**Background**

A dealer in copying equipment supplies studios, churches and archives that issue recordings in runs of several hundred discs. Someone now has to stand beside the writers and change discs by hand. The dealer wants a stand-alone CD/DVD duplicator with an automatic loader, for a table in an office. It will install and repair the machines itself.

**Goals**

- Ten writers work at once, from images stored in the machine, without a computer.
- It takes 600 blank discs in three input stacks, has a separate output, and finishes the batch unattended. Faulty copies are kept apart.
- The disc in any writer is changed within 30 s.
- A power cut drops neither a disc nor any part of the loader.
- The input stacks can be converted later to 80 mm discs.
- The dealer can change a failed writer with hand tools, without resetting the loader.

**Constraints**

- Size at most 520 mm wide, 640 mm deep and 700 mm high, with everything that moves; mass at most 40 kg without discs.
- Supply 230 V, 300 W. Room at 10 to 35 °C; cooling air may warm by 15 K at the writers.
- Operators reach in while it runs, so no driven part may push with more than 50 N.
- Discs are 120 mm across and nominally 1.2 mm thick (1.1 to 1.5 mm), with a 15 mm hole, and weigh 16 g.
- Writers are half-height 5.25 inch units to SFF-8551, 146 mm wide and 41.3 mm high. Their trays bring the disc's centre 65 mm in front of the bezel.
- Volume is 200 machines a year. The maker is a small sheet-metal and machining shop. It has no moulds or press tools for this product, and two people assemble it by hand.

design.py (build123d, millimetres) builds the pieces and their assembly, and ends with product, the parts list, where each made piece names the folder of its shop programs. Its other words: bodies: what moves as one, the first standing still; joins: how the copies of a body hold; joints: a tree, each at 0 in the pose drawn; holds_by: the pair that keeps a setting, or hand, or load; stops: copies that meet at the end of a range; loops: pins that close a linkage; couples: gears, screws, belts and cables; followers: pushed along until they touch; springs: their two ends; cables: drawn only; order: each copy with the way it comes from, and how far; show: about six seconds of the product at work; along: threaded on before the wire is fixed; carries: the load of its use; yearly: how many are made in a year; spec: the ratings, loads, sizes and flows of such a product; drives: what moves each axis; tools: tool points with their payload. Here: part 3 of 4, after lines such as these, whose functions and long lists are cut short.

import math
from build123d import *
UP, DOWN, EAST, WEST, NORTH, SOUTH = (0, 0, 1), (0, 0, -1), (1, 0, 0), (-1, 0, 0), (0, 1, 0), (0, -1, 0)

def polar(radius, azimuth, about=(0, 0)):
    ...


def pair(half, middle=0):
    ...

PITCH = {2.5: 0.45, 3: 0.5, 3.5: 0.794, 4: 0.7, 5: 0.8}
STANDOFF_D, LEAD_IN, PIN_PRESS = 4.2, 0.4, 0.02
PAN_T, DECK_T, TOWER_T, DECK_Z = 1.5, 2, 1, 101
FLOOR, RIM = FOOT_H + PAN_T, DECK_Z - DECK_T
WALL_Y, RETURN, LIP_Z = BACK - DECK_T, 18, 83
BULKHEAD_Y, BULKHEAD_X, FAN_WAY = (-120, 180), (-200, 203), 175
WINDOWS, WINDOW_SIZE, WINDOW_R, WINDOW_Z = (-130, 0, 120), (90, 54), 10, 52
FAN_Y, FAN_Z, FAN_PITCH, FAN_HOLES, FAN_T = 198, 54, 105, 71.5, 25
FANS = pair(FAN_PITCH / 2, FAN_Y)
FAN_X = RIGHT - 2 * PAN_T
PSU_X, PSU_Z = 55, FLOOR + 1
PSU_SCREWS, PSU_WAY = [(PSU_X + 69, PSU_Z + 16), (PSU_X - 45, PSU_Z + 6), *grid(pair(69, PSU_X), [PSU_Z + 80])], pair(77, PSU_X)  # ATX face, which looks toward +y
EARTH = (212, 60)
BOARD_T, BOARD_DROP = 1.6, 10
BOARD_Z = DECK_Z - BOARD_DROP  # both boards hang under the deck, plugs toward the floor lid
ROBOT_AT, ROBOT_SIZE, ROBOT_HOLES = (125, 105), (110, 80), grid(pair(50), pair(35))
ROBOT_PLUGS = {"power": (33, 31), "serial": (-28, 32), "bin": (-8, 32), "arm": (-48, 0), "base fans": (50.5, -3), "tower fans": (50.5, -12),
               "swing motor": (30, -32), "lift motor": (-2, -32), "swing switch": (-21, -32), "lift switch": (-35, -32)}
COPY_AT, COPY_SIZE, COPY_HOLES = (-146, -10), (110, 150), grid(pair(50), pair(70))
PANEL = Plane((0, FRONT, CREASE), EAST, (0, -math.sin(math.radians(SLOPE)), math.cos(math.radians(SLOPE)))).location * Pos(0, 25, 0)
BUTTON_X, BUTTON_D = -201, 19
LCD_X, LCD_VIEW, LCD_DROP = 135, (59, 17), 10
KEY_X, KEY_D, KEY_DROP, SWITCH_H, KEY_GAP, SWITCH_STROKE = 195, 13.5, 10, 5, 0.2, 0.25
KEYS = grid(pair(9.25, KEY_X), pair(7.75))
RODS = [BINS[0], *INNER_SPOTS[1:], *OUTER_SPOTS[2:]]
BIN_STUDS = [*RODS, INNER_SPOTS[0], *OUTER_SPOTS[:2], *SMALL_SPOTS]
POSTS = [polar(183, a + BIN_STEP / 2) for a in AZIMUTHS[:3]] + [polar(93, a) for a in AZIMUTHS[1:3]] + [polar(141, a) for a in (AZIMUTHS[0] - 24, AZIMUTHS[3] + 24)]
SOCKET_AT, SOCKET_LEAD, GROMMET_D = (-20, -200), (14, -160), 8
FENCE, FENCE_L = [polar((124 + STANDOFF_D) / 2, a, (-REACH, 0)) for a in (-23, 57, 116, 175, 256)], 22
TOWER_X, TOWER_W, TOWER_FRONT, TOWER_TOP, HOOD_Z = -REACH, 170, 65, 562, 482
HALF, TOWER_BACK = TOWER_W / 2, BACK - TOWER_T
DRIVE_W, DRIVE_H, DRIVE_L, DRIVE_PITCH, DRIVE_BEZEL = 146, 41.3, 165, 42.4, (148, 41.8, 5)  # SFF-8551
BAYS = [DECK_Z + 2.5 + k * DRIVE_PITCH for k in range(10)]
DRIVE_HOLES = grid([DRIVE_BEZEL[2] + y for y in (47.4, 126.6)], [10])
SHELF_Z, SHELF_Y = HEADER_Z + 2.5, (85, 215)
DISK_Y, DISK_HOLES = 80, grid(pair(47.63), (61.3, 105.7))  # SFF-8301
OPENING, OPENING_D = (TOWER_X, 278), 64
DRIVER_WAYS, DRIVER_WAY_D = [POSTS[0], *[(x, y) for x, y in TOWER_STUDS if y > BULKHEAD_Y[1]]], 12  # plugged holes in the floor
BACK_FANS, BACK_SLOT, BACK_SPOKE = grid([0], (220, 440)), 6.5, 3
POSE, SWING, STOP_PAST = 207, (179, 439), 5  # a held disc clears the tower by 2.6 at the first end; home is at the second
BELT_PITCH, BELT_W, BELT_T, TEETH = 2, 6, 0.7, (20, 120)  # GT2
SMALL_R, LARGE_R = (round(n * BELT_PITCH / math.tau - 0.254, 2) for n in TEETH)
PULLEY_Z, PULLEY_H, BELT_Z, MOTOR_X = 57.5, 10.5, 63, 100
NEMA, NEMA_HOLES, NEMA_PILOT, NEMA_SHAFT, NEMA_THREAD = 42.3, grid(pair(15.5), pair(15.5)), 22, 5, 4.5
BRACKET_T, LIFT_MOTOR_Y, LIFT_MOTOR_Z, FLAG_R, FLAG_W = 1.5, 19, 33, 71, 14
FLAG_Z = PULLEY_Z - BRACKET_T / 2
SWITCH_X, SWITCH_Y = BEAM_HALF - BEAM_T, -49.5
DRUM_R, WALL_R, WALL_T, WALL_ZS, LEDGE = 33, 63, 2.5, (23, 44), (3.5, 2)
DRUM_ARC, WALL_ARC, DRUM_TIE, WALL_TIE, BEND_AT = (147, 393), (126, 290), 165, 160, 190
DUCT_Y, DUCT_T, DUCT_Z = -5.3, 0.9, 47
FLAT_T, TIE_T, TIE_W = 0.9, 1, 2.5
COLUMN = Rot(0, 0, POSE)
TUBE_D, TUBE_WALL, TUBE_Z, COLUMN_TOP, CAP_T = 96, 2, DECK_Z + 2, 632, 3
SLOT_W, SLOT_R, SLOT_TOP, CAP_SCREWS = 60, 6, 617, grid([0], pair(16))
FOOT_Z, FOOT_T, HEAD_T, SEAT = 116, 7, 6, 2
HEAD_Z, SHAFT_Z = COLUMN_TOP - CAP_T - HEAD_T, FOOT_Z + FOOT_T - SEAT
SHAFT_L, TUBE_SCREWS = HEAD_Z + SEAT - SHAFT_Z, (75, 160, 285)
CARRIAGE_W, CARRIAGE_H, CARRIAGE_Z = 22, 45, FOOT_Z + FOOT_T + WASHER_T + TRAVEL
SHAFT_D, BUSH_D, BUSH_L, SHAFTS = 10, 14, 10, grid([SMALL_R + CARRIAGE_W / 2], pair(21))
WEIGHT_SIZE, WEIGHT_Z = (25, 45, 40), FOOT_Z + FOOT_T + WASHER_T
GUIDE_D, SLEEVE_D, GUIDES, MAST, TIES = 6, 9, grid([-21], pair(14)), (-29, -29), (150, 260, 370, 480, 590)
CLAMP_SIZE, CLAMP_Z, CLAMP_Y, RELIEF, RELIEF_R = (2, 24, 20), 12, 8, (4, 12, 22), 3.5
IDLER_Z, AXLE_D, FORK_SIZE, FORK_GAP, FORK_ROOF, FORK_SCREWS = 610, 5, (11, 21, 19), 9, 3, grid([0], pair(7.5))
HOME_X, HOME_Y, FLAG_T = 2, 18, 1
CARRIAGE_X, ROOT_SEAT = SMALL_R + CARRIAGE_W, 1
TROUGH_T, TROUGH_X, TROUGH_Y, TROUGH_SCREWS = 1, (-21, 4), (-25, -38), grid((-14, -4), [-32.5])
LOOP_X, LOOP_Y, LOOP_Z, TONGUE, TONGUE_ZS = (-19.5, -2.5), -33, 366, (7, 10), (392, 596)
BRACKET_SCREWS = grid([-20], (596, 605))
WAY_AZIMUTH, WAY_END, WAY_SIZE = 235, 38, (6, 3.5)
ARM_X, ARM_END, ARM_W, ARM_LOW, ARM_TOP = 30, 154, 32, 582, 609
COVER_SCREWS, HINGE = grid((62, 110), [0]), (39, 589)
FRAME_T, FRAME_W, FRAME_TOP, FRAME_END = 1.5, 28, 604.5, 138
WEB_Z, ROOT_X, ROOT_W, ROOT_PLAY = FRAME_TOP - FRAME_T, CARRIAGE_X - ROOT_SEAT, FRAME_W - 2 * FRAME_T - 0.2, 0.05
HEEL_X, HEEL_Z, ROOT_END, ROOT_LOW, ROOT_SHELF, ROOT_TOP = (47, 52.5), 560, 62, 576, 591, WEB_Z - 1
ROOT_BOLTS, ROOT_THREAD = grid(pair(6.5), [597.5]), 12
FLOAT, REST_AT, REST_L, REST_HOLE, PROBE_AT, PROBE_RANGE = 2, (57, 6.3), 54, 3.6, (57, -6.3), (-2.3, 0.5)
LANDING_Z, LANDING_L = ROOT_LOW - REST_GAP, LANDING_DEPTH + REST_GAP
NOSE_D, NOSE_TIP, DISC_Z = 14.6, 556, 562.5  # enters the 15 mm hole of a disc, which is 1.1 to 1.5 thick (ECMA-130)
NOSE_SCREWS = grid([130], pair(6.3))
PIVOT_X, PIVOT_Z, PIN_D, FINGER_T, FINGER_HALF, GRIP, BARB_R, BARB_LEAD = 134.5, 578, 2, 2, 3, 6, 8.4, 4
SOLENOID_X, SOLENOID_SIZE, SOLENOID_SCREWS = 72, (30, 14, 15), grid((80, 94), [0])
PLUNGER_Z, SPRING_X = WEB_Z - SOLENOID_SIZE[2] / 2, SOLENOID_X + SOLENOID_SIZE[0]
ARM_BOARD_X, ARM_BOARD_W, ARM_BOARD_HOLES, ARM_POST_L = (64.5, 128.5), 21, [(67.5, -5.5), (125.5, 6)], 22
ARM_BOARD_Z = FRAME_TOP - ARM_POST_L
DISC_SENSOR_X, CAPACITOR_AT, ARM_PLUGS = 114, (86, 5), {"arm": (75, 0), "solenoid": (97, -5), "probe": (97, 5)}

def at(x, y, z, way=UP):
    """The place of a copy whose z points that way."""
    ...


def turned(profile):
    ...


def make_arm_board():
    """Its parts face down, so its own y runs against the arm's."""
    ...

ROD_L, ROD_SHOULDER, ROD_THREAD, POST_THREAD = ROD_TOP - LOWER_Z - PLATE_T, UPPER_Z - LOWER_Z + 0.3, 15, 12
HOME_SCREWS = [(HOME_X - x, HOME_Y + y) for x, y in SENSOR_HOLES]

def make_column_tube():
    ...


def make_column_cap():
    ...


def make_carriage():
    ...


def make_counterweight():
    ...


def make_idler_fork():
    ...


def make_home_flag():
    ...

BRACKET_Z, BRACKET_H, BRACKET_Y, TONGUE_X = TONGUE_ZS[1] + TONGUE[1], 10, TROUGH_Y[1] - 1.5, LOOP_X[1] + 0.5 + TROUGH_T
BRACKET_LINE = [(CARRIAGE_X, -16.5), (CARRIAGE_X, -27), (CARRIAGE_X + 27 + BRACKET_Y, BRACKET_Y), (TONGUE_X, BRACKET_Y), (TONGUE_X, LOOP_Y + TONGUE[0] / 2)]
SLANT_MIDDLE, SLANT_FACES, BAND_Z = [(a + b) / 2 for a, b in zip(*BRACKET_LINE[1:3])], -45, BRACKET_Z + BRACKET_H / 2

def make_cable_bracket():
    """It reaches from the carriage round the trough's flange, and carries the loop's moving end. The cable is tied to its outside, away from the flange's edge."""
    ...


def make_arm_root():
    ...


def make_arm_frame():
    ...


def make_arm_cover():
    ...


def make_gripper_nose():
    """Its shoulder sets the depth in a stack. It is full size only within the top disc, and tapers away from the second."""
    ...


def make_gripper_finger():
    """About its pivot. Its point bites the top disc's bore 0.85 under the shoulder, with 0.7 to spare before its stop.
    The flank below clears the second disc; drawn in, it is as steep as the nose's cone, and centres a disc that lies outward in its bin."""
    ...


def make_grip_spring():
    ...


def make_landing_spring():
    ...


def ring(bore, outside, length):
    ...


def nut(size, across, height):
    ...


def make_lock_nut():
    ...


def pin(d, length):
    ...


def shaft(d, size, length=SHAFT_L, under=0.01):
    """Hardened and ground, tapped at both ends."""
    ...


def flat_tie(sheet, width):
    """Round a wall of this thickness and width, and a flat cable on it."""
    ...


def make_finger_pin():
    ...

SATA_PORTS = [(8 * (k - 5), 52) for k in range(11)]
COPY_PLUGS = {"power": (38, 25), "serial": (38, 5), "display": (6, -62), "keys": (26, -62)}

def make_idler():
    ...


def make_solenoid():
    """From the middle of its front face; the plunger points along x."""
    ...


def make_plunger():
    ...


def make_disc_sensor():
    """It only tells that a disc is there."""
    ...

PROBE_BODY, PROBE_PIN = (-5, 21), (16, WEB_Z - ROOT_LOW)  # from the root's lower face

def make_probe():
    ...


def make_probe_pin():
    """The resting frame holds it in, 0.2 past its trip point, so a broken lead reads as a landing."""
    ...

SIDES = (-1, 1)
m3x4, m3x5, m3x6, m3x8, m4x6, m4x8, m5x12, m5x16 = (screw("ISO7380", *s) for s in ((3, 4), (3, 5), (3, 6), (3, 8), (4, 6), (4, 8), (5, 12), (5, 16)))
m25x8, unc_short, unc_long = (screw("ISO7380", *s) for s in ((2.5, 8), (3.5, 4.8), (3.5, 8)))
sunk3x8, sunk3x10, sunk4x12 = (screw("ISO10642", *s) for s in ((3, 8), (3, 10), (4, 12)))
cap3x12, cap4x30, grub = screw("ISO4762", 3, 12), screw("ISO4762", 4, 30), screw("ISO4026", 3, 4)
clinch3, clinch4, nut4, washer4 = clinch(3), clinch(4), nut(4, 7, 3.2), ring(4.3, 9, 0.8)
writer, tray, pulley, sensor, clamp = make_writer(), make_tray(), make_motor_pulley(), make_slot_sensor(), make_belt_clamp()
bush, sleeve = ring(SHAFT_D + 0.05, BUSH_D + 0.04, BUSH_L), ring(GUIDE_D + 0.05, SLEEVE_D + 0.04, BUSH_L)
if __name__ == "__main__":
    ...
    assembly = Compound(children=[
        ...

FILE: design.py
        COLUMN * at(0, 0, HEAD_Z) * make_idler_fork(),  # Idler fork-1
        *[COLUMN * at(x, y, HEAD_Z + HEAD_T) * sunk3x10 for x, y in FORK_SCREWS],  # Fork screw
        COLUMN * at(0, 0, IDLER_Z, NORTH) * make_idler(),  # Idler-1
        COLUMN * at(0, 0.1 - FORK_GAP / 2, IDLER_Z, NORTH) * ring(AXLE_D, 7, FORK_GAP - 0.2),  # Idler hub-1
        COLUMN * at(0, -10, IDLER_Z, NORTH) * pin(AXLE_D, 20),  # Idler axle-1
        COLUMN * Plane((HOME_X, HOME_Y, HEAD_Z), WEST, DOWN).location * sensor,  # Home switch-2
        *[COLUMN * at(x, y, HEAD_Z - 2, DOWN) * m3x6 for x, y in HOME_SCREWS],  # Lift switch screw
        COLUMN * at(0, 0, TUBE_Z) * make_column_tube(),  # Column tube-1
        *[COLUMN * Rot(0, 0, a) * at(TUBE_D / 2, 0, FOOT_Z + FOOT_T / 2, EAST) * m3x6 for a in TUBE_SCREWS],  # Tube screw with thread lock
        COLUMN * at(0, 0, COLUMN_TOP - CAP_T) * make_column_cap(),  # Column cap-1
        *[COLUMN * at(x, y, COLUMN_TOP) * sunk3x8 for x, y in CAP_SCREWS],  # Cap screw
        COLUMN * at(0, 0, WEIGHT_Z) * make_counterweight(),  # Counterweight-1
        *[COLUMN * at(x, y, WEIGHT_Z + z) * sleeve for z in (0, WEIGHT_SIZE[2] - BUSH_L) for x, y in GUIDES],  # Weight bush
        COLUMN * at(0, 0, CARRIAGE_Z) * make_carriage(),  # Carriage-1
        *[COLUMN * at(x, y, CARRIAGE_Z + z) * bush for z in (0, CARRIAGE_H - BUSH_L) for x, y in SHAFTS],  # Carriage bush
        COLUMN * at(SMALL_R, 0, CARRIAGE_Z + CLAMP_Z, WEST) * clamp,  # Belt clamp-1
        COLUMN * at(-SMALL_R, 0, WEIGHT_Z + CLAMP_Z, EAST) * clamp,  # Belt clamp-2
        COLUMN * at(0, 0, CARRIAGE_Z) * make_home_flag(),  # Home flag-1
        *[COLUMN * at(SMALL_R - CLAMP_SIZE[0] - FLAG_T, y, CARRIAGE_Z + CLAMP_Z, WEST) * m3x8 for y in pair(CLAMP_Y)],  # Carriage clamp screw
        *[COLUMN * at(CLAMP_SIZE[0] - SMALL_R, y, WEIGHT_Z + CLAMP_Z, EAST) * m3x8 for y in pair(CLAMP_Y)],  # Weight clamp screw
        COLUMN * make_cable_bracket(),  # Cable bracket-1
        *[COLUMN * at(CARRIAGE_X + TROUGH_T, y, z, EAST) * m3x5 for y, z in BRACKET_SCREWS],  # Cable bracket screw with thread lock
        COLUMN * Pos(*SLANT_MIDDLE) * Rot(0, 0, SLANT_FACES) * at(TROUGH_T, 0, BAND_Z, SOUTH) * flat_tie(TROUGH_T, BRACKET_H),  # Bracket cable tie-1
        COLUMN * make_arm_root(),  # Arm root-1
        *[COLUMN * at(HINGE[0], side * ROOT_W / 2, HINGE[1], (0, -side, 0)) * sleeve for side in SIDES],  # Hinge bush
        *[COLUMN * at(HEEL_X[0], y, z, EAST) * cap4x30 for y, z in ROOT_BOLTS],  # Root bolt
        COLUMN * at(*PROBE_AT, ROOT_LOW) * make_probe(),  # Probe switch-1
        COLUMN * at(*PROBE_AT, ROOT_LOW) * make_probe_pin(),  # Probe pin-1
        COLUMN * at(*PROBE_AT, ROOT_LOW, DOWN) * Rot(0, 0, 30) * nut(5, 8, 2.5),  # Probe nut-1
        COLUMN * make_arm_frame(),  # Arm frame-1
        COLUMN * at(HINGE[0], -FRAME_W / 2, HINGE[1], NORTH) * shaft(GUIDE_D, 3, FRAME_W, 0),  # Hinge shaft-1
        COLUMN * at(*REST_AT, FRAME_TOP + 2) * turned([(0, 0), (1.5, 0), (1.5, -REST_L), (0, -REST_L)]),  # Rest rod-1
        COLUMN * at(*REST_AT, FRAME_TOP) * Rot(0, 0, -20) * nut(3, 5.5, 1.5),  # Rod nut with thread lock-1
        COLUMN * at(*REST_AT, ROOT_SHELF) * nut(3, 5.5, WEB_Z - ROOT_SHELF),  # Rest spacer-1
        COLUMN * at(*REST_AT, LANDING_Z) * make_landing_spring(),  # Landing spring-1
        COLUMN * at(*REST_AT, LANDING_Z, DOWN) * ring(3.2, 7, 0.5),  # Rest washer-1
        COLUMN * at(*REST_AT, LANDING_Z - 0.5, DOWN) * make_lock_nut(),  # Rest nut-1
        COLUMN * at(*ARM_BOARD_HOLES[0], FRAME_TOP, DOWN) * ring(2.5, STANDOFF_D, ARM_POST_L),  # Arm standoff-1
        *[COLUMN * at(x, y, WEB_Z, DOWN) * clinch3 for x, y in COVER_SCREWS],  # Cover nut
        COLUMN * at(SPRING_X, 0, PLUNGER_Z) * make_solenoid(),  # Solenoid-1
        COLUMN * at(SPRING_X, 0, PLUNGER_Z) * make_plunger(),  # Plunger-1
        COLUMN * at(SPRING_X, 0, PLUNGER_Z, EAST) * make_grip_spring(),  # Grip spring-1
        COLUMN * at(PIVOT_X, -3, PLUNGER_Z, NORTH) * pin(PIN_D, 6),  # Plunger pin-1
        *[COLUMN * at(x, y, FRAME_TOP) * m3x4 for x, y in SOLENOID_SCREWS],  # Solenoid screw with thread lock
        COLUMN * make_gripper_nose(),  # Gripper nose-1
        COLUMN * at(PIVOT_X, 0, PIVOT_Z) * make_gripper_finger(),  # Gripper finger-1
        COLUMN * at(PIVOT_X, -7, PIVOT_Z, NORTH) * make_finger_pin(),  # Finger pin-1
        *[COLUMN * at(x, y, FRAME_TOP) * m3x8 for x, y in NOSE_SCREWS],  # Nose screw
        COLUMN * at(0, 0, ARM_BOARD_Z, DOWN) * make_arm_board(),  # Arm board-1
        COLUMN * at(DISC_SENSOR_X, 0, ARM_BOARD_Z - BOARD_T, DOWN) * make_disc_sensor(),  # Disc sensor-1
        *[COLUMN * at(x, y, ARM_BOARD_Z - BOARD_T, DOWN) * m25x8 for x, y in ARM_BOARD_HOLES],  # Arm board screw
        COLUMN * make_arm_cover(),  # Arm cover-1
        *[COLUMN * at(x, y, FRAME_TOP + 1.5) * m3x5 for x, y in COVER_SCREWS],  # Cover screw
        *[COLUMN * at(HINGE[0], side * ARM_W / 2, HINGE[1], (0, side, 0)) * m3x8 for side in SIDES],  # Cover side screw
    ])


# ---------------------------------------------------------------- product

def copies(name, last=1, first=1):
    return [f"{name}-{k}" for k in range(first, last + 1)]


def each(count, *names):
    return [copy for name in names for copy in copies(name, count)]


def ones(*names):
    return each(1, *names)


def swung(x, y, z):
    """A point or a direction of the column, in the product's frame."""
    return [round(v, 3) for v in (COLUMN * Pos(x, y, z)).position]


def on_column(*points):
    return [swung(*point) for point in points]


def on_panel(x, y, z):
    return [round(v, 3) for v in (PANEL * Pos(x, y, z)).position]


def made(name, material, finish, **more):
    return {name: {"folder": name.lower().replace(" ", "_"), "material": material, "finish": finish, **more}}


def bought(names, what, finish="zinc steel", **more):
    return {name: {"bought": what, "finish": finish, **more} for name in names.split(", ")}


def thread(size, start, way, depth, male=False, pitch=None):
    return {"male": male, "d": size, "pitch": pitch or PITCH[size], "from": list(start), "to": [s + w * depth for s, w in zip(start, way)]}


def put(names, way=UP, travel=30):
    return {"put": names, "from": list(way), "travel": travel}


def group(name, *steps):
    return {"group": name, "steps": list(steps)}


def pressed(names, into):
    return [[name, into, "press"] for name in names]


def lead(d, finish, *runs):
    """A cable through runs of points, each run on one body."""
    points = [(body, Vector(*p)) for body, run in runs for p in run]
    ahead = [(b - a) * (b - a).length ** 0.5 for (_, a), (_, b) in zip(points, points[1:])]
    ways = [(u + v).normalized() for u, v in zip(ahead[:1] + ahead, ahead + ahead[-1:])]
    return {"d": d, "finish": finish, "through": [[body, [round(c, 2) for c in p], [round(c, 3) for c in way]] for (body, p), way in zip(points, ways)]}


def twin(d, apart, *runs):
    """Two cores side by side."""
    return [lead(d, finish, *[(body, [Vector(*p) + Vector(*apart) * side for p in run]) for body, run in runs]) for side, finish in ((-0.5, "red plastic"), (0.5, "black rubber"))]


def ribbon(plug, outer_pin, *runs):
    """A part of the flat cable as two strands, from the outer pins of its plug; each run has its body, the way in which it is wide, and its points."""
    return [lead(FLAT_T, GREY_WIRE, ("frame", [Vector(*p) + Vector(*outer_pin) * side for p in robot_lead(plug)]),
                 *[(body, [Vector(*p) + Vector(*wide) * 0.8 * side for p in run]) for body, wide, run in runs]) for side in (-1, 1)]


BLACK, SILVER, ANODISED, DARK = "#1c1c1e paint", "#d9dad6 anodised", "#17171a anodised", "blackened steel"
STEEL, GALVANISED, ALU = "steel DC01", "galvanised steel DX51D", "aluminium 6061-T6"
WRITER = "DVD writer, half-height 5.25 inch, SATA, 12 V and 5 V, with tray motor and tray switch"
SWING_MOTOR, LIFT_MOTOR = "NEMA 17 stepper motor 42 x 40, 1.8 degree, 0.4 N m, 1 A", "NEMA 17 stepper motor 42 x 34, 1.8 degree, 0.28 N m, 1 A"
SOLENOID, BEARING = "pull solenoid 12 V 0.5 A, 5 N at 2 mm, open frame 30 x 14 x 15", "ball bearing 6006-2Z 30 x 55 x 13"
BUTTON, PROBE = "push button switch 19 mm, latching, 24 V 2 A, power and stop", "precision plunger switch M5, 24 V 20 mA, stroke 2.8 mm, trips at 0.3 mm, 1 N"
FAN, IDLER = "fan 80 x 25, 12 V 1.5 W", "GT2 idler pulley 20 teeth, bore 5, on ball bearings"
MOTOR_THREADS = [thread(3, (x, y, 0), DOWN, NEMA_THREAD) for x, y in NEMA_HOLES]
PANEL_UP = [round(v, 4) for v in Plane(PANEL).z_dir]
PANEL_DOWN = [-v for v in PANEL_UP]
AHEAD, ASIDE, BEHIND, OTHER_SIDE = swung(*EAST), swung(*NORTH), swung(*WEST), swung(*SOUTH)
TURNS_PER_MM = 360 / (TEETH[0] * BELT_PITCH)

pieces = {
    **made("Pan", STEEL, BLACK), **made("Deck", STEEL, BLACK), **made("Hatch", STEEL, BLACK), **made("Fascia", STEEL, "#e4e5e7 paint"),
    **made("Bulkhead", GALVANISED, "zinc steel"), **made("Column beam", GALVANISED, "zinc steel"), **made("Floor lid", GALVANISED, "zinc steel"), **made("Fan plate", STEEL, BLACK),
    **made("Bezel", "PA12", "black plastic"), **made("Key", "PA12", "light grey plastic"), **made("Display plate", "aluminium 5052-H32", "white paint"),
    **made("Key board", "FR4", "green plastic"), **made("Robot board", "FR4", "green plastic"), **made("Arm board", "FR4", "green plastic"),
    **made("Lower bin plate", "stainless steel 304", "stainless steel"), **made("Upper bin plate", "stainless steel 304", "stainless steel"),
    **made("Bin rod", ALU, SILVER, threads=[thread(5, (0, 0, 0), UP, ROD_THREAD)]), **made("Bin post", ALU, ANODISED), **made("Spindle foot", "acetal (POM)", "black plastic"),

    **made("Tower left", STEEL, BLACK), **made("Tower right", STEEL, BLACK), **made("Tower hood", STEEL, BLACK), **made("Tower back", STEEL, BLACK),
    **made("Cage left", GALVANISED, "zinc steel"), **made("Cage right", GALVANISED, "zinc steel"), **made("Disk shelf", STEEL, BLACK),
    **made("Bearing housing", ALU, "aluminium"), **made("Spindle", "free-cutting steel 11SMnPb30", DARK), **made("Pulley hub", ALU, "aluminium"),
    **made("Swing motor bracket", GALVANISED, "zinc steel"), **made("Lift motor bracket", GALVANISED, "zinc steel"),
    **made("Column foot plate", ALU, "aluminium"), **made("Column head plate", ALU, "aluminium"), **made("Idler fork", ALU, "aluminium"),
    **made("Column tube", "aluminium 6063-T6", ANODISED), **made("Column cap", "aluminium 5052-H32", ANODISED),
    **made("Carriage", ALU, ANODISED), **made("Counterweight", "free-cutting steel 11SMnPb30", "zinc steel"), **made("Home flag", GALVANISED, "zinc steel"),
    **made("Arm root", ALU, ANODISED), **made("Arm frame", "aluminium 5052-H32", "aluminium"), **made("Arm cover", "PA12", "#232326 plastic"),
    **made("Gripper nose", "acetal (POM)", "black plastic"), **made("Gripper finger", "brass C260", "brass"), **made("Grip spring", "stainless steel 304", "stainless steel"),
    **made("Landing spring", "stainless steel 304", "stainless steel"), **made("Cable drum", "PA12", "black plastic"), **made("Cable guide", "PA12", "black plastic"),
    **made("Cable trough", GALVANISED, "zinc steel"), **made("Cable bracket", GALVANISED, "zinc steel"),
    **bought("Rim nut, Wall nut, Bulkhead nut, Seam nut, Fan plate nut, Fascia low nut, Fascia top nut, Bezel nut, Cage nut, Shelf nut, Cover nut, Floor lid nut, Swing switch nut, Guide nut, Drum nut, Trough nut, Hatch nut", "CLINCH M3"),
    **bought("Foot nut, Beam nut", "CLINCH M4"), **bought("Panel standoff", "STANDOFF M2.5x10"), **bought("Side standoff", "STANDOFF M3x11"), **bought("Fence post", f"STANDOFF M3x{FENCE_L}"), **bought("Arm standoff", "STANDOFF M2.5x22"),
    **bought("Board standoff", "blind self-clinching standoff M3 x 10", BLACK, material="steel", threads=[thread(3, (0, 0, BOARD_DROP), DOWN, 7)]),
    **bought("Earth stud, Cage stud", "STUD M4x10"), **bought("Fan stud", "STUD M4x30"), **bought("Bracket stud", "STUD M4x12"),
    # Only hardened 400-series studs clinch in the bin plates' stainless sheet
    **bought("Bin stud", "STUD M5x16", "stainless steel", material="stainless steel 420"), **bought("Post stud", "STUD M5x12", "stainless steel", material="stainless steel 420"),
    **bought("Earth nut, Fan nut with thread lock", "ISO4032 M4"), **bought("Earth washer", "ISO7089 M4"),
    **bought("Tower nut, Bracket nut", "serrated flange nut M4, flange 10", material="steel", threads=[thread(4, (0, 0, 0), UP, 4.5)]),
    **bought("Rest rod", f"ROD M3x{REST_L}"), **bought("Rod nut with thread lock", "ISO4035 M3"), **bought("Rest washer", "ISO7089 M3"), **bought("Rest nut", "ISO10511 M3"), **bought("Probe nut", "ISO4035 M5", DARK),
    **bought("Rest spacer", "hexagon spacer M3 x 12, tapped through", material="steel", threads=[thread(3, (0, 0, 0), UP, WEB_Z - ROOT_SHELF)]),
    **bought("Floor screw, Floor lid screw, Fan plate screw, Deck screw, Lip screw, Back screw, Side screw, Tower foot screw", "ISO7380 M3x6", DARK),
    **bought("Cover screw, Lift motor screw with thread lock, Cable bracket screw with thread lock", "ISO7380 M3x5", DARK),
    **bought("Board screw, Writer screw with thread lock, Shelf screw, Swing motor screw with thread lock, Swing switch screw, Lift switch screw, Tube screw with thread lock, Drum screw with thread lock", "ISO7380 M3x6", DARK),
    **bought("Solenoid screw with thread lock", "ISO7380 M3x4"), **bought("Carriage clamp screw, Weight clamp screw, Nose screw, Cover side screw, Guide screw", "ISO7380 M3x8"),
    **bought("Panel screw, Arm board screw", "ISO7380 M2.5x8"), **bought("Foot screw", "ISO7380 M4x8"), **bought("Beam screw", "ISO7380 M4x6"),
    **bought("Housing screw with thread lock", "ISO7380 M5x12"), **bought("Post screw", "ISO7380 M5x16"),
    **bought("Bezel screw, Cap screw", "ISO10642 M3x8", DARK), **bought("Rod screw, Fork screw, Trough screw", "ISO10642 M3x10"),
    **bought("Flange screw, Shaft screw", "ISO10642 M4x12"), **bought("Hub screw with thread lock", "ISO4762 M3x12"), **bought("Root bolt", "ISO4762 M4x30"), **bought("Set screw with thread lock", "ISO4026 M3x4"),
    **bought("Supply screw", "button head screw 6-32 UNC x 5/16", material="steel", threads=[thread(3.5, (0, 0, 0), DOWN, 8, True)]),
    **bought("Disk screw", "button head screw 6-32 UNC x 3/16", material="steel", threads=[thread(3.5, (0, 0, 0), DOWN, 4.8, True)]),
    **bought("Stop pin", "ISO2338 6x16"), **bought("Buffer pin", "ISO2338 6x22"), **bought("Idler axle", "ISO2338 5x20"), **bought("Plunger pin", "ISO2338 2x6"),
    **bought("Finger pin", "knurled pin 2 x 14, knurl 2.1 x 4 at one end", "steel", material="steel"),
    **bought("Grommet", "rubber grommet 5 x 8 x 11, for sheet 2 thick", "black rubber", material="rubber"), **bought("Cable tie", "cable tie 2.5 x 80", "black plastic", material="PA6"),
    **bought("Lift cable tie, Bracket cable tie", "cable tie 2.5 x 60", "black plastic", material="PA6"), **bought("Swing cable tie", "cable tie 2.5 x 100", "black plastic", material="PA6"),
    **bought("Edge strip", "rubber edge strip for sheet 1.5 thick, cut to 270", "black rubber", material="rubber"), **bought("Floor plug", "snap plug for a hole of 12", "black plastic", material="PA6 V0"),
    **bought("Foot", "rubber foot 25 x 8 with steel washer, for M4", "black rubber", material="rubber", grams=5),
    **bought("Fan", FAN, "black plastic", material="PBT-GF30", grams=55), **bought("Fan impeller", FAN, "black plastic", material="PBT-GF30", grams=20),
    **bought("Power supply", "ATX power supply 550 W, 100 to 240 V in, 12 V 38 A and 5 V 22 A out, with inlet, fuse, switch, fan and leads", material="steel", grams=1700,
             threads=[thread(3.5, (x - PSU_X, 0, z - PSU_Z), SOUTH, 8) for x, z in PSU_SCREWS]),
    **bought("Copy controller", "SATA duplicator controller, 11 ports, 128 MB, 5 V 8 W", "green plastic", material="FR4", grams=130),
    **bought("Display", "LCD module 16 x 2, 80 x 36, 5 V", "#8fb394 plastic", material="FR4", grams=32),
    **bought("Power button", BUTTON, "stainless steel", material="stainless steel 304", grams=18, threads=[thread(BUTTON_D, (0, 0, 0), DOWN, 20, True, 1)]),
    **bought("Power button cap", BUTTON, "#d5262c plastic", material="PC", grams=2),
    **bought("Button nut", "panel nut M19 x 1", material="brass C360", threads=[thread(BUTTON_D, (0, 0, 0), UP, 3, pitch=1)]),
    **bought("Cable bushing", "snap bushing for a hole of 64", "black plastic", material="PA6"), **bought("Label", "self-adhesive label 92 x 61", "white plastic", material="PET"),
    **bought("Bin spacer", "spacer 5.3 x 15 x 3", ANODISED, material=ALU),
    **bought("Bin socket", "4-pole socket on an adhesive base, 5 V", "#ebe6d2 plastic", material="PA6", grams=2),
    **bought("Writer", WRITER, "#242524 plastic", material="steel", grams=650, threads=[thread(3, (side * DRIVE_W / 2, y, z), (-side, 0, 0), 6) for side in SIDES for y, z in DRIVE_HOLES]),
    **bought("Tray", WRITER, "#2b2c2b plastic", material="ABS", grams=45),
    **bought("Hard disk", "hard disk 3.5 inch, 1 TB, SATA, 12 V and 5 V, 6 W", "aluminium", material=ALU, grams=420, threads=[thread(3.5, (x, y, 0), UP, 5) for x, y in DISK_HOLES]),
    **bought("Bearing outer ring", BEARING, "steel", material="bearing steel 100Cr6", grams=78), **bought("Bearing inner ring", BEARING, "steel", material="bearing steel 100Cr6", grams=40),
    **bought("Wave washer", "wave spring washer 30.3 x 37, free height 2.5, 150 N at 1", "steel", material="spring steel", grams=1),  # drawn as a flat ring of its fitted height
    **bought("Swing buffer", "rubber sleeve 5.6 x 10 x 10", "black rubber", material="rubber"),
    **bought("Swing motor", SWING_MOTOR, DARK, material="steel", grams=200, threads=MOTOR_THREADS), **bought("Swing rotor", SWING_MOTOR, "steel", material="steel", grams=80),
    **bought("Lift motor", LIFT_MOTOR, DARK, material="steel", grams=160, threads=MOTOR_THREADS), **bought("Lift rotor", LIFT_MOTOR, "steel", material="steel", grams=60),
    **bought("Motor pulley", "GT2 pulley 20 teeth, bore 5, for a 6 mm belt", "aluminium", material=ALU, threads=[thread(3, (8, 0, 7.5), WEST, 5.5)]),
    **bought("Swing pulley", "GT2 pulley 120 teeth, hobbed, without hub, 7 wide, bore 44 H7", "aluminium", material=ALU),
    **bought("Idler", IDLER, "aluminium", material=ALU), **bought("Idler hub", IDLER, "steel", material="steel"),
    **bought("Swing belt", "GT2 toothed belt 350 x 6, 2 mm pitch", "black rubber", material="rubber"),
    **bought("Lift belt", "GT2 toothed belt, 2 mm pitch, 6 wide, cut to 1194", "black rubber", material="rubber"),  # drawn closed: its ends meet under the carriage's clamp
    **bought("Belt clamp", "GT2 toothed clamp plate 24 x 20", "aluminium", material=ALU),
    **bought("Home switch", "slotted optical home switch, 5 mm slot, 5 V, with lead", "black plastic", material="PC", grams=3),
    **bought("Guide shaft", f"hardened ground shaft 10 h6 x {SHAFT_L}, both ends tapped M4", "chrome", material="hardened shaft steel", threads=[thread(4, (0, 0, 0), UP, 12), thread(4, (0, 0, SHAFT_L), DOWN, 12)]),
    **bought("Guide rod", f"hardened ground shaft 6 h6 x {SHAFT_L}, both ends tapped M3", "chrome", material="hardened shaft steel", threads=[thread(3, (0, 0, 0), UP, 9), thread(3, (0, 0, SHAFT_L), DOWN, 9)]),
    **bought("Hinge shaft", f"hardened ground shaft 6 h6 x {FRAME_W}, both ends tapped M3", "chrome", material="hardened shaft steel", threads=[thread(3, (0, 0, 0), UP, 9), thread(3, (0, 0, FRAME_W), DOWN, 9)]),
    **bought("Lift buffer", "rubber washer 9.6 x 16 x 2", "black rubber", material="rubber"),
    **bought("Carriage bush", "sintered bronze bush 10 x 14 x 10", "bronze", material="sintered bronze"), **bought("Weight bush, Hinge bush", "sintered bronze bush 6 x 9 x 10", "bronze", material="sintered bronze"),
    **bought("Solenoid", SOLENOID, material="steel", grams=26, threads=[thread(3, (x - SPRING_X, y, SOLENOID_SIZE[2] / 2), DOWN, 3.5) for x, y in SOLENOID_SCREWS]),
    **bought("Plunger", SOLENOID, "steel", material="steel", grams=10),
    **bought("Probe switch", PROBE, DARK, material="steel", threads=[thread(5, (0, 0, PROBE_BODY[1]), DOWN, PROBE_BODY[1] - PROBE_BODY[0], True)]),
    **bought("Probe pin", PROBE, "stainless steel", material="stainless steel 304"),
    **bought("Disc sensor", "reflective infrared sensor TCRT5000L, 20 mA, range 0.2 to 15 mm, on a nylon spacer 8 high", "#1f5a96 plastic", material="PC", grams=2),
}

bodies = {
    "frame": ["Pan-1"],
    "column": [*ones("Spindle", "Wave washer", "Pulley hub", "Swing pulley", "Lift motor bracket", "Lift motor", "Lift belt", "Cable drum", "Column foot plate", "Stop pin", "Cable trough", "Lift cable tie",
                     "Column head plate", "Idler fork", "Idler hub", "Idler axle", "Column tube", "Column cap"),
               "Home switch-2", "Swing cable tie-2", *copies("Guide rod", 3), *copies("Cable tie", len(TIES)), *copies("Rod screw", 6), *copies("Tube screw with thread lock", 3),
               *each(2, "Bearing inner ring", "Guide shaft", "Fork screw", "Lift switch screw", "Cap screw", "Drum nut", "Drum screw with thread lock"),
               *each(4, "Hub screw with thread lock", "Lift motor screw with thread lock", "Flange screw", "Shaft screw", "Lift buffer", "Trough nut", "Trough screw")],
    "arm": [*ones("Carriage", "Belt clamp", "Home flag", "Cable bracket", "Bracket cable tie", "Arm root", "Probe switch", "Probe nut", "Landing spring"), "Lift cable tie-2",
            *copies("Carriage bush", 4), *each(2, "Carriage clamp screw", "Cable bracket screw with thread lock", "Root bolt", "Hinge bush")],
    "picker": [*ones("Arm frame", "Hinge shaft", "Rest rod", "Rod nut with thread lock", "Rest spacer", "Rest washer", "Rest nut", "Arm standoff",
                     "Solenoid", "Grip spring", "Gripper nose", "Finger pin", "Arm board", "Disc sensor", "Arm cover"),
               *each(2, "Cover nut", "Solenoid screw with thread lock", "Nose screw", "Arm board screw", "Cover screw", "Cover side screw")],
    "counterweight": ["Counterweight-1", "Belt clamp-2", *copies("Weight bush", 4), *copies("Weight clamp screw", 2)],
    "swing rotor": ["Swing rotor-1", "Motor pulley-1", "Set screw with thread lock-1"],
    "lift rotor": ["Lift rotor-1", "Motor pulley-2", "Set screw with thread lock-2"],
    "idler": ["Idler-1"],
    "plunger": ["Plunger-1", "Plunger pin-1"],
    "finger": ["Gripper finger-1"],
    "probe": ["Probe pin-1"],
    "button": ["Power button cap-1"],
    **{f"key {k}": [f"Key-{k}"] for k in range(1, len(KEYS) + 1)},
    **{f"tray {k}": [f"Tray-{k}"] for k in range(1, len(BAYS) + 1)},
}

joins = [
    *pressed(copies("Rim nut", 5) + copies("Wall nut", 6) + copies("Foot nut", 4) + copies("Floor lid nut", 6) + ["Earth stud-1"], "Pan-1"), *pressed(copies("Board standoff", 8) + copies("Bracket stud", 4) + copies("Fence post", len(FENCE)), "Deck-1"),
    *pressed(copies("Bulkhead nut", 3), "Bulkhead-1"), *pressed(copies("Bulkhead nut", 6, 4) + copies("Seam nut", 2), "Bulkhead-2"),
    *pressed(each(4, "Beam nut", "Guide nut") + copies("Swing switch nut", 2), "Column beam-1"),
    *pressed(copies("Fan plate nut", 3) + copies("Fan stud", 8), "Fan plate-1"), *pressed(copies("Fan stud", 16, 9), "Tower back-1"),
    *pressed(copies("Fascia low nut", 3) + copies("Fascia top nut", 2) + copies("Bezel nut", 2) + copies("Panel standoff", 7), "Fascia-1"),
    *pressed(copies("Bin stud", len(BIN_STUDS)), "Lower bin plate-1"), *pressed(copies("Post stud", len(POSTS)), "Upper bin plate-1"),
    *pressed(copies("Cage stud", 4) + copies("Cage nut", 5) + copies("Side standoff", 2), "Cage left-1"), *pressed(copies("Cage stud", 8, 5) + copies("Cage nut", 10, 6) + copies("Side standoff", 4, 3), "Cage right-1"),
    *pressed(copies("Shelf nut", 4), "Disk shelf-1"), *pressed(copies("Hatch nut", 2), "Hatch-1"), *pressed(copies("Drum nut", 2), "Lift motor bracket-1"), *pressed(copies("Trough nut", 4), "Cable trough-1"),
    *pressed(copies("Cover nut", 2) + ones("Arm standoff", "Hinge shaft"), "Arm frame-1"), *pressed(copies("Hinge bush", 2), "Arm root-1"),
    *pressed(copies("Bearing outer ring", 2) + copies("Buffer pin", 2), "Bearing housing-1"), ["Bearing inner ring-2", "Spindle-1", "press"], ["Swing pulley-1", "Pulley hub-1", "press"],
    *[[f"Swing buffer-{k}", f"Buffer pin-{k}", "press"] for k in (1, 2)],
    *pressed(copies("Carriage bush", 4), "Carriage-1"), *pressed(copies("Weight bush", 4), "Counterweight-1"),
    *pressed(["Lift buffer-1", "Lift buffer-3"], "Guide shaft-1"), *pressed(["Lift buffer-2", "Lift buffer-4"], "Guide shaft-2"),
    ["Stop pin-1", "Column foot plate-1", "press"], ["Idler axle-1", "Idler fork-1", "press"], ["Finger pin-1", "Gripper nose-1", "press"], ["Plunger pin-1", "Plunger-1", "press"],
    ["Cable bushing-1", "Deck-1", "snap"], ["Label-1", "Deck-1", "glue"], ["Display plate-1", "Bezel-1", "glue"], ["Bin socket-1", "Lower bin plate-1", "glue"],
    ["Grommet-1", "Deck-1", "snap"], ["Grommet-2", "Lower bin plate-1", "snap"], *[[plug, "Pan-1", "snap"] for plug in copies("Floor plug", len(DRIVER_WAYS))],
    *[[strip, f"Bulkhead-{k // len(WINDOWS) + 1}", "snap"] for k, strip in enumerate(copies("Edge strip", 6))],
    *[[tie, "Guide rod-3", "tie"] for tie in copies("Cable tie", len(TIES))], ["Lift cable tie-1", "Cable trough-1", "tie"], ["Lift cable tie-2", "Cable bracket-1", "tie"],
    ["Bracket cable tie-1", "Cable bracket-1", "tie"], ["Swing cable tie-1", "Cable guide-1", "tie"], ["Swing cable tie-2", "Cable drum-1", "tie"],
    ["Disc sensor-1", "Arm board-1", "solder"],
]

order = [
    put(["Pan-1"]), put(copies("Rim nut", 5), DOWN), put(copies("Wall nut", 6), SOUTH), put(copies("Foot nut", 4) + copies("Floor lid nut", 6)), put(["Earth stud-1"], DOWN),
    put(copies("Foot", 4), DOWN), put(copies("Foot screw", 4), DOWN), put(["Earth washer-1"]), put(["Earth nut-1"]),
    group("fans", put(["Fan plate-1"]), put(copies("Fan plate nut", 3), WEST), put(copies("Fan stud", 8), EAST, 40),
          put(["Fan-1", "Fan impeller-1"], WEST, 40), put(["Fan-2", "Fan impeller-2"], WEST, 40), put(copies("Fan nut with thread lock", 8), WEST)),
    {"put": ["@fans"], "path": [[-30, 0, 0], [0, 0, 100]]}, put(copies("Fan plate screw", 3), EAST),
    put(copies("Floor plug", len(DRIVER_WAYS)), DOWN),
    group("fascia", put(["Fascia-1"]), put(copies("Fascia low nut", 3)), put(copies("Fascia top nut", 2), DOWN), put(copies("Bezel nut", 2), PANEL_DOWN), put(copies("Panel standoff", 7), PANEL_UP),
          put(["Display-1", "Key board-1"], PANEL_DOWN, 40), put(copies("Panel screw", 7), PANEL_DOWN), put(copies("Key", 4), PANEL_UP), put(["Bezel-1"], PANEL_UP), put(copies("Bezel screw", 2), PANEL_UP),
          put(["Display plate-1"], PANEL_UP), put(["Power button-1", "Power button cap-1"], PANEL_UP, 40), put(["Button nut-1"], PANEL_DOWN, 32)),
    put(["@fascia"], SOUTH, 80), put(copies("Floor screw", 9, 7), DOWN),
    # Robot, tower and boards are built, wired and set on the deck, open from below, before it goes into the pan
    group("deck",
          put(["Deck-1"]), put(copies("Board standoff", 8) + copies("Bracket stud", 4)), put(copies("Fence post", len(FENCE)), DOWN), put(["Cable bushing-1", "Grommet-1", "Label-1"]),
          group("beam",
                put(["Column beam-1"]), put(copies("Beam nut", 2), NORTH), put(copies("Beam nut", 4, 3), SOUTH), put(copies("Guide nut", 4) + copies("Swing switch nut", 2), EAST),
                put(["Home switch-1"], WEST), put(copies("Swing switch screw", 2), WEST),
                group("front bulkhead", put(["Bulkhead-1"]), put(copies("Bulkhead nut", 3)), put(copies("Edge strip", 3), NORTH)), put(["@front bulkhead"], SOUTH), put(copies("Beam screw", 2), SOUTH),
                group("rear bulkhead", put(["Bulkhead-2"]), put(copies("Bulkhead nut", 6, 4)), put(copies("Seam nut", 2), DOWN), put(copies("Edge strip", 6, 4), SOUTH)),
                put(["@rear bulkhead"], NORTH), put(copies("Beam screw", 4, 3), NORTH)),
          put(["@beam"], DOWN), put(copies("Deck screw", 9, 8)),
          # The upper bearing goes on the bare spindle by its inner ring, then into the housing by its outer ring, under a tube that clears the flange
          group("housing", put(["Bearing housing-1"]), put(["Bearing outer ring-1", "Bearing inner ring-1"], DOWN), put(copies("Buffer pin", 2)),
                group("spindle", put(["Spindle-1"]), put(["Bearing outer ring-2", "Bearing inner ring-2"], DOWN, 50)), put(["@spindle"], UP, 50)),
          put(["@housing"], DOWN, 40), put(copies("Housing screw with thread lock", 4) + copies("Swing buffer", 2)),
          group("lift",
                put(["Column foot plate-1"]), put(["Stop pin-1"], DOWN), put(copies("Guide shaft", 2) + copies("Guide rod", 3)), put(copies("Shaft screw", 2) + copies("Rod screw", 3), DOWN),
                group("trough", put(["Cable trough-1"]), put(copies("Trough nut", 2)), put(copies("Trough nut", 4, 3), DOWN)), put(["@trough"], OTHER_SIDE), put(copies("Trough screw", 2), DOWN)),
          put(["@lift"]), put(copies("Flange screw", 4)), put(copies("Lift buffer", 2), UP, 520),
          group("weight", put(["Counterweight-1"]), put(copies("Weight bush", 2), DOWN), put(copies("Weight bush", 4, 3))), put(["@weight"], UP, 520),
          group("arm",
                put(["Carriage-1"]), put(copies("Carriage bush", 2), DOWN), put(copies("Carriage bush", 4, 3)),
                group("root", put(["Arm root-1"]), put(["Hinge bush-1"], OTHER_SIDE), put(["Hinge bush-2"], ASIDE)),
                put(["@root"], AHEAD), put(copies("Root bolt", 2), AHEAD), put(["Probe switch-1", "Probe pin-1"], DOWN), put(["Probe nut-1"], DOWN),
                group("gripper",
                      put(["Arm frame-1"]), put(copies("Cover nut", 2), DOWN), put(["Arm standoff-1"]),
                      group("rest", put(["Rest rod-1"]), put(["Rest spacer-1"])), put(["@rest"], DOWN), put(["Rod nut with thread lock-1"]),
                      group("solenoid", put(["Solenoid-1"]), put(["Grip spring-1"], AHEAD), put(["Plunger-1"], AHEAD, 40), put(["Plunger pin-1"], ASIDE)),
                      put(["@solenoid"], DOWN), put(copies("Solenoid screw with thread lock", 2)),
                      group("nose", put(["Gripper nose-1"]), put(["Gripper finger-1"], BEHIND), put(["Finger pin-1"], ASIDE)),
                      put(["@nose"], DOWN), put(copies("Nose screw", 2))),
                put(["@gripper"], UP, 60), put(["Hinge shaft-1"], ASIDE, 40), put(["Landing spring-1"], DOWN, 40), put(["Rest washer-1"], DOWN), put(["Rest nut-1"], DOWN),
                group("arm board", put(["Arm board-1"]), put(["Disc sensor-1"], DOWN)), {"put": ["@arm board"], "path": [[0, 0, -2], swung(0, 40, 0)]}, put(copies("Arm board screw", 2), DOWN),
                put(["Arm cover-1"], UP, 40), put(copies("Cover screw", 2)), put(["Cover side screw-1"], OTHER_SIDE), put(["Cover side screw-2"], ASIDE)),
          put(["@arm"], UP, 80), put(copies("Lift buffer", 4, 3)),
          group("head", put(["Column head plate-1"]),
                group("fork", put(["Idler fork-1"]), put(["Idler-1", "Idler hub-1"], DOWN), put(["Idler axle-1"], ASIDE)),
                put(["@fork"], DOWN), put(copies("Fork screw", 2)), put(["Home switch-2"], DOWN), put(copies("Lift switch screw", 2), DOWN)),
          put(["@head"], UP, 40), put(copies("Shaft screw", 4, 3) + copies("Rod screw", 6, 4) + copies("Trough screw", 4, 3)),
          put(["Cable bracket-1"], OTHER_SIDE), put(copies("Cable bracket screw with thread lock", 2), AHEAD),
          put(["Wave washer-1"], DOWN), group("pulley", put(["Pulley hub-1"]), put(["Swing pulley-1"])), put(["@pulley"], DOWN),
          group("lift drive", put(["Lift motor bracket-1"]), put(copies("Drum nut", 2)), put(["Lift motor-1", "Lift rotor-1"], ASIDE, 40), put(copies("Lift motor screw with thread lock", 4), OTHER_SIDE)),
          put(["@lift drive"], DOWN, 60), put(copies("Hub screw with thread lock", 4), DOWN, 60), put(["Motor pulley-2"], OTHER_SIDE), put(["Set screw with thread lock-2"], AHEAD),
          {"put": ["Lift belt-1"], "in_place": "threaded"},
          {"put": ["Belt clamp-1"], "path": [swung(0, 40, 0)]}, {"put": ["Home flag-1"], "path": [[0, 0, -30], swung(0, 50, 0)]}, put(copies("Carriage clamp screw", 2), BEHIND, 10),
          {"put": ["Belt clamp-2"], "path": [swung(0, 40, 0)]}, put(copies("Weight clamp screw", 2), AHEAD, 10),
          put(["Cable drum-1"], DOWN, 110), put(copies("Drum screw with thread lock", 2), DOWN, 40), {"put": copies("Cable tie", len(TIES)) + copies("Lift cable tie", 2) + ["Bracket cable tie-1"], "in_place": "tied"},
          put(["Column tube-1"], UP, 540), *[put([f"Tube screw with thread lock-{k}"], swung(*polar(1, a), 0)) for k, a in enumerate(TUBE_SCREWS, 1)], put(["Column cap-1"]), put(copies("Cap screw", 2)),
          put(copies("Bin spacer", len(POSTS))),
          group("lower plate", put(["Lower bin plate-1"]), put(copies("Bin stud", len(BIN_STUDS)), DOWN), put(["Bin socket-1", "Grommet-2"])),
          {"put": ["@lower plate"], "path": [[0, 0, 5], [*polar(250, -25), 0]]},
          group("upper plate", put(["Upper bin plate-1"]), put(copies("Post stud", len(POSTS))), put(copies("Bin post", len(POSTS)), DOWN)),
          {"put": ["@upper plate"], "path": [[0, 0, 20], [*polar(250, -25), 0]]},
          put(["Spindle foot-1"], UP, 40), put(copies("Bin rod", len(RODS)), UP, 40), put(copies("Post screw", len(POSTS)), DOWN, 100),
          group("swing drive", put(["Swing motor bracket-1"]), put(["Swing motor-1", "Swing rotor-1"], DOWN), put(copies("Swing motor screw with thread lock", 4)),
                put(["Motor pulley-1"]), put(["Set screw with thread lock-1"], EAST)),
          put(["@swing drive"], DOWN, 100), put(copies("Bracket nut", 4), DOWN), {"put": ["Swing belt-1"], "in_place": "threaded"},  # a closed belt, slipped on over the lift motor
          put(["Cable guide-1"], DOWN, 90), put(copies("Guide screw", 4), WEST), {"put": copies("Swing cable tie", 2), "in_place": "tied"},
          group("cage",
                group("left cage side", put(["Cage left-1"]), put(copies("Cage stud", 4)), put(copies("Cage nut", 5), SOUTH), put(copies("Side standoff", 2), EAST)), put(["@left cage side"]),
                *[put([f"Writer-{k}", f"Tray-{k}"], EAST) for k in range(1, 11)], put(copies("Writer screw with thread lock", 20), WEST),
                group("shelf", put(["Disk shelf-1"]), put(copies("Shelf nut", 2), EAST), put(copies("Shelf nut", 4, 3), WEST), put(["Hard disk-1"]), put(copies("Disk screw", 4), DOWN)),
                put(["@shelf"], EAST), put(copies("Shelf screw", 2), WEST),
                group("right cage side", put(["Cage right-1"]), put(copies("Cage stud", 8, 5)), put(copies("Cage nut", 10, 6), SOUTH), put(copies("Side standoff", 4, 3), WEST)), put(["@right cage side"], EAST, 40),
                put(copies("Writer screw with thread lock", 40, 21) + copies("Shelf screw", 4, 3), EAST)),
          put(["@cage"], UP, 480), put(copies("Tower nut", 8), DOWN), put(["Robot board-1", "Copy controller-1"], DOWN), put(copies("Board screw", 8), DOWN)),
    put(["@deck"], UP, 100), put(copies("Deck screw", 7)), put(copies("Lip screw", 2), NORTH), put(copies("Floor screw", 6), DOWN),
    group("supply", put(["Hatch-1"]), put(copies("Hatch nut", 2), DOWN), put(["Power supply-1"], SOUTH), put(copies("Supply screw", 4), NORTH)), put(["@supply"], NORTH, 150), put(copies("Lip screw", 6, 3), NORTH),
    put(["Floor lid-1"], DOWN), put(copies("Floor lid screw", 6), DOWN),
    put(["Tower left-1"], WEST, 35), put(copies("Side screw", 2), WEST),
    {"put": ["Tower right-1"], "path": [[15, 0, 0], [0, 0, 4], [25, 0, 0]]}, put(copies("Side screw", 4, 3), EAST), put(copies("Tower foot screw", 2)), put(["Tower hood-1"], UP, 90),
    group("back", put(["Tower back-1"]), put(copies("Fan stud", 16, 9), NORTH, 40),
          put(["Fan-3", "Fan impeller-3"], SOUTH, 40), put(["Fan-4", "Fan impeller-4"], SOUTH, 40), put(copies("Fan nut with thread lock", 16, 9), SOUTH)),
    put(["@back"], NORTH, 40), put(copies("Back screw", 10), NORTH),
]


def supply_lead(x, z):
    """Out of the supply's front and through the rear bulkhead."""
    front = WALL_Y - 140
    return [(x, front, z), (x, front - 14, z)]


def board_lead(board, plug, height=0):
    """Down out of a plug on a board under the deck."""
    return [(board[0] - plug[0], board[1] + plug[1], BOARD_Z - BOARD_T - height - drop) for drop in (0, 14)]


def robot_lead(name):
    return board_lead(ROBOT_AT, ROBOT_PLUGS[name])


def copy_lead(name):
    return board_lead(COPY_AT, COPY_PLUGS[name], 8)


def arm_lead(name):
    return [swung(*ARM_PLUGS[name], ARM_BOARD_Z - BOARD_T - drop) for drop in (7, 0)]


def fan_plug(name, k):
    """Two fans share a plug."""
    return [(x + 2 * k - 1, y, z) for x, y, z in robot_lead(name)]


def fan_lead(y):
    return [(FAN_X - FAN_T - gap, y - 26, FAN_Z + 35) for gap in (10, 0)]


def back_fan_lead(k):
    (x, z), turn = BACK_FANS[k], 4 * k
    rise = [(-94 + turn, 140, 66), (-95 + turn, 180, 72), (-112 + turn, 240, 74), (-150 + turn, 288, 80), (-153 + turn, 293, RIM), (-160 + turn, 290, 130), (-160 + turn, 288, z - 55)]
    return twin(1.3, (1.8, 1.8, 1.8), ("frame", [*fan_plug("tower fans", k), (58, 98 + turn, 56), (-20, 112 + turn, 56), *rise, *[(TOWER_X + x - 26, TOWER_BACK - FAN_T - gap, z - 35) for gap in (9, 0)]]))


def drive_lead(k, x):
    """Into the socket of writer k, or of the hard disk over the last one."""
    y, z = (TOWER_FRONT + DRIVE_BEZEL[2] + DRIVE_L - 6, BAYS[k] + 6) if k < len(BAYS) else (DISK_Y + 141, SHELF_Z + TOWER_T + 4)
    return [(TOWER_X + x, 247, z), (TOWER_X + x, y, z)]


def data_cable(k):
    x, y = OPENING[0] + 4 * (k - 5), OPENING[1] - 6
    port, end = board_lead(COPY_AT, SATA_PORTS[-1 - k], 8), drive_lead(k, 13)
    rise = [(x, y + k, end[0][2] - 22)] if k else []
    return lead(2, "#b3202a plastic", ("frame", [*port, (port[0][0], port[0][1] + 24, 50), (x, BULKHEAD_Y[1] - 30, 42), (x, BULKHEAD_Y[1], 42), (x, y - 22, 52), (x, y, RIM - 4), *rise, *end]))


def power_cable(k):
    """Every fourth drive has a lead from the supply; the others hang on the one below."""
    end, n = drive_lead(k, 36), k // 4
    if k % 4:
        start = drive_lead(k - 1, 42)[::-1]
        return lead(3.5, BLACK_WIRE, ("frame", [*start, (TOWER_X + 39, 266, (start[0][2] + end[0][2]) / 2), *end]))
    x, y, z = OPENING[0] + 6 + 5 * n, OPENING[1] + 6 + 5 * n, 50 + 6 * n
    rise = [(x, y, end[0][2] - 30)] if k else [(x + 8, y - 8, end[0][2] - 2)]
    return lead(4.5, BLACK_WIRE, ("frame", [*supply_lead(-10, z), (-35, 148, z), (-78, 148, z), (-102, 180, z), (-102, y - 28, z), (x + 8, y - 3, z + 14), (x, y, RIM - 6), *rise, *end]))


def round_the_drum(plug, z):
    """Along the wall, back in a half circle, and along the drum: the bend rolls on by a third of the swing, from azimuth 180 to 271."""
    outer, inner = WALL_R - 0.5, DRUM_R + 0.5
    middle, bend = polar((outer + inner) / 2, BEND_AT), (outer - inner) / 2
    wall = [polar(outer, a) for a in (130, 145, WALL_TIE, 175)] + [polar(bend, BEND_AT + a, middle) for a in range(0, 180, 36)]
    drum = [polar(inner, a) for a in (*range(BEND_AT + 360 - POSE, DRUM_TIE, -18), DRUM_TIE, 152)]
    x, y, _ = robot_lead(plug)[0]
    return (("frame", UP, [(x - 16, (y + 84) / 2, z + 14), (70, 84, z), (20, 80, z), (-16, 61, z), *[(*p, z) for p in wall]]),
            ("column", UP, on_column(*[(*p, z) for p in drum])))


def up_the_spindle(x, z, beside):
    """Round the drum's end, up its duct, along the foot plate's groove, and up the mast."""
    groove = [(*polar(r, WAY_AZIMUTH, polar(x, WAY_AZIMUTH + 90)), FOOT_Z + FOOT_T - 1.8) for r in (15, 24, 32)]
    return (("column", UP, on_column((-26.3, 19.8, z), (-22.6, 15.5, z), (-20, 0, z))),
            ("column", BEHIND, on_column((x - 5, -10, 40), (x, -7.2, DUCT_Z), (x, -7.2, 80), (x, -7.2, FOOT_Z + 3))),
            ("column", swung(*polar(1, WAY_AZIMUTH - 90), 0), on_column((x - 1, -9, FOOT_Z + 5.6), *groove)),
            ("column", ASIDE, on_column((beside + 1.5, -31, 126), (beside, -29.5, 134), (beside, MAST[1], TIES[0]))))


def down_the_trough():
    """Over the trough's tongue and down into the loop, which hangs at 366 with the arm at the top and at 141 with it at the bottom."""
    (fixed, moving), top = LOOP_X, TONGUE_ZS[0] + TONGUE[1]
    loop = [polar((moving - fixed) / 2, a, (sum(LOOP_X) / 2, LOOP_Z)) for a in range(180, 361, 45)]
    return on_column((MAST[0] + 4.5, MAST[1], TIES[2] + 5), (-26, LOOP_Y + 0.5, top - 4), (-26, LOOP_Y, top + 4), (-22.5, LOOP_Y, top + 7.5), (fixed + 0.3, LOOP_Y, top + 4),
                     (fixed, LOOP_Y, top - 3), *[(x, LOOP_Y, z) for x, z in loop])


def round_the_bracket():
    """Folded over the tongue, and on edge along the bracket's outside, through the tie on its slant."""
    off = TROUGH_T + 0.5
    tie, y = polar(off, SLANT_FACES, SLANT_MIDDLE), BRACKET_Y - off
    corner = [polar(3, a, (LOOP_X[1] + 2.7, y + 2.7)) for a in (180, 225, 270)]
    knees = [polar(off + 0.2, SLANT_FACES + turn, BRACKET_LINE[k]) for k, turn in ((2, -22.5), (1, 22.5))]
    return on_column(*[(*p, BAND_Z) for p in (*corner, (8, y), knees[0], tie, knees[1])])


BLACK_WIRE, GREY_WIRE = "black rubber", "#9a9c9f plastic"
FRONT_RUN = [(-135, -92, 44), (-112, -120, 36), (-85, -155, 34), (60, -160, 34)]

# Rails. Mains, 100 to 240 V and 3 A, ends at the supply's fused inlet; its case and the pan's stud carry the earth.
# 12 V, 38 A from the supply: writers 1.2 A each and hard disk 0.5 A by its own three 18 AWG power leads, robot board 2.5 A by plug J1 and fuse F1 of 3 A.
# 5 V, 22 A from the supply: writers 1 A each and hard disk 0.5 A by the same leads; copy controller 1.6 A, which feeds display and keys.
# 5 V, 0.1 A from the robot board's regulator: controller, driver logic, home switches, pull-ups, bin socket.
# Fans, 0.13 A each, behind F1: those in the base on J10, those in the tower on J11.
# Swing motor, 1 A: driver A1, plug J2. Lift motor, 1 A: driver A2, plug J3. Home switches: J4, and J5 by duct and mast.
# Solenoid, 12 V 0.5 A: transistor Q1. It, the disc sensor and the probe reach J6 over the arm board. There are no brakes or encoders.
# One high-flex flat cable of twelve 26 AWG cores crosses the swing, drawn as three parts: lift motor, lift switch and arm. The arm's five cores go on to roll in the trough.
# The red button holds the supply's on line: released, it cuts both rails and so every drive. Each writer drives its own tray, told by its SATA lead.
# Leads of several cores are drawn as one or two strands, without their plugs, the earth lug, the ties in the base and the slack that lets back and hatch come out
cables = [
    lead(2.5, "#6fae2e plastic", ("frame", [*supply_lead(100, 36), (130, 160, 36), (184, 142, 38), (198, 92, 26), (EARTH[0] - 3, EARTH[1] + 3, FLOOR + 1.3)])),
    lead(3.5, BLACK_WIRE, ("frame", [*supply_lead(28, 44), (42, 154, 44), (78, 140, 52), *robot_lead("power")[::-1]])),
    lead(4, BLACK_WIRE, ("frame", [*supply_lead(-10, 42), (-28, 144, 36), (-85, 75, 30), (-150, 22, 32), (-177, 15, 46), *copy_lead("power")[::-1]])),
    lead(3, BLACK_WIRE, ("frame", [*supply_lead(2, 33), (-18, 138, 26), (-80, 66, 22), (-92, -10, 22), (-134, -85, 28), (-146, -120, 36), (-188, -170, 42), on_panel(BUTTON_X, 0, -42), on_panel(BUTTON_X, 0, -30)])),
    *twin(1.3, (0, 1.8, 1.8), ("frame", [*fan_plug("base fans", 0), (92, 104, 60), (160, 112, 60), (188, 118, 80), *fan_lead(FANS[0])])),
    *twin(1.3, (0, 1.8, 1.8), ("frame", [*fan_plug("base fans", 1), (90, 114, 56), (128, 154, 56), (146, 180, 62), (178, 217, 82), *fan_lead(FANS[1])])),
    *back_fan_lead(0), *back_fan_lead(1),
    *[data_cable(k) for k in range(len(BAYS) + 1)], *[power_cable(k) for k in range(len(BAYS) + 1)],
    lead(1, GREY_WIRE, ("frame", [*copy_lead("display"), *[(x + 2, y + 2, z + 3) for x, y, z in FRONT_RUN], (110, -172, 48), on_panel(LCD_X - 10, 15, -30), on_panel(LCD_X - 10, 15, -LCD_DROP - BOARD_T - 6)])),
    lead(1, GREY_WIRE, ("frame", [*copy_lead("keys"), *FRONT_RUN, (170, -175, 40), on_panel(KEY_X, 0, -30), on_panel(KEY_X, 0, -KEY_DROP - BOARD_T)])),
    lead(3, GREY_WIRE, ("frame", [*copy_lead("serial"), (-170, -2, 46), (-105, 45, 38), (-50, 96, 42), (10, 122, 44), (125, 132, 48), *robot_lead("serial")[::-1]])),
    *twin(1.8, (2.2, 0, 2), ("frame", [*robot_lead("bin"), (146, 122, 52), (176, 50, 48), (160, -70, 48), (42, -96, 48), (20, -120, 56), (*SOCKET_LEAD, 88), (*SOCKET_LEAD, 106),
                                     (6, -169, 114), (-15, -185, 112), (SOCKET_AT[0], SOCKET_AT[1] + 4.5, 111)])),
    lead(3, BLACK_WIRE, ("frame", [*robot_lead("swing motor"), (106, 64, 52), (144, 40, 30), (152, 14, 20), (MOTOR_X + 38, 0, 18.5), (MOTOR_X + NEMA / 2 + 5, 0, 18.5)])),
    lead(2.2, GREY_WIRE, ("frame", [*robot_lead("swing switch"), (150, 58, 56), (148, -30, 54), (105, -76, 54), (60, -88, FLAG_Z), *[(SWITCH_X - 3, SWITCH_Y - y, FLAG_Z) for y in (28, 18)]])),
    *ribbon("lift motor", (-3.75, 0), *round_the_drum("lift motor", 28), ("column", UP, on_column((-27.5, 24, 29), (-32, 38, 31), (-32, 45, 32.5), (-NEMA / 2 - 5, 46.5, LIFT_MOTOR_Z)))),
    *ribbon("lift switch", (-2.5, 0), *round_the_drum("lift switch", 33), *up_the_spindle(-1.6, 33, MAST[0] + 3.5), ("column", ASIDE, on_column((MAST[0] + 3.5, MAST[1], TIES[-1] + 10))),
            ("column", DOWN, on_column((-26.5, -24, 616), (-35, -10, 620), (-36, 10, 620), (-27, 21, 620), (HOME_X - 18, HOME_Y + 2, 620)))),
    *ribbon("arm", (0, -5), *round_the_drum("arm", 38), *up_the_spindle(1.6, 38, MAST[0] + 4.5), ("column", ASIDE, down_the_trough()),
            ("arm", ASIDE, on_column((LOOP_X[1], LOOP_Y, TONGUE_ZS[1]), (LOOP_X[1], LOOP_Y, BRACKET_Z))),
            ("arm", UP, round_the_bracket() + on_column((31, -14, 614), (31.5, -3, 614))), ("arm", ASIDE, on_column((32.5, 0, 609))),
            ("picker", ASIDE, on_column((37, 0, 605.7), (47, 0, 605.6), (52, 0, 602.5), (55, 0, 596.5), (61.5, 0, 593.5), (63.4, 0, 589), (63.3, 0, 579), (66, 0, 572))),
            ("picker", swung(0, 5, 0), on_column((71.5, 0, 570)) + arm_lead("arm"))),
    *twin(1, swung(4, 0, 0), ("picker", on_column((90, -SOLENOID_SIZE[1] / 2, 594), (91, -10.5, 591), (93, -11.6, 582), (95, -11.6, 575), (97, -8.5, 571)) + arm_lead("solenoid"))),
    *twin(1, swung(1.4, -1.4, 0), ("arm", on_column((PROBE_AT[0] + 1.8, PROBE_AT[1], ROOT_LOW - 4), (64, -7, 571))), ("picker", on_column((78, -8.5, 571), (87, -3, 570), (93.5, 3, 570)) + arm_lead("probe"))),
]


def station(azimuth):
    return azimuth - POSE


def lift_to(z):
    """The lift that brings the top of a held disc to this height."""
    return round(z - DISC_Z, 1)


product = {
    "name": "Disc duplicator with swing-and-lift picker robot",
    "yearly": 200,
    "pieces": pieces,
    "bodies": bodies,
    "joins": joins,
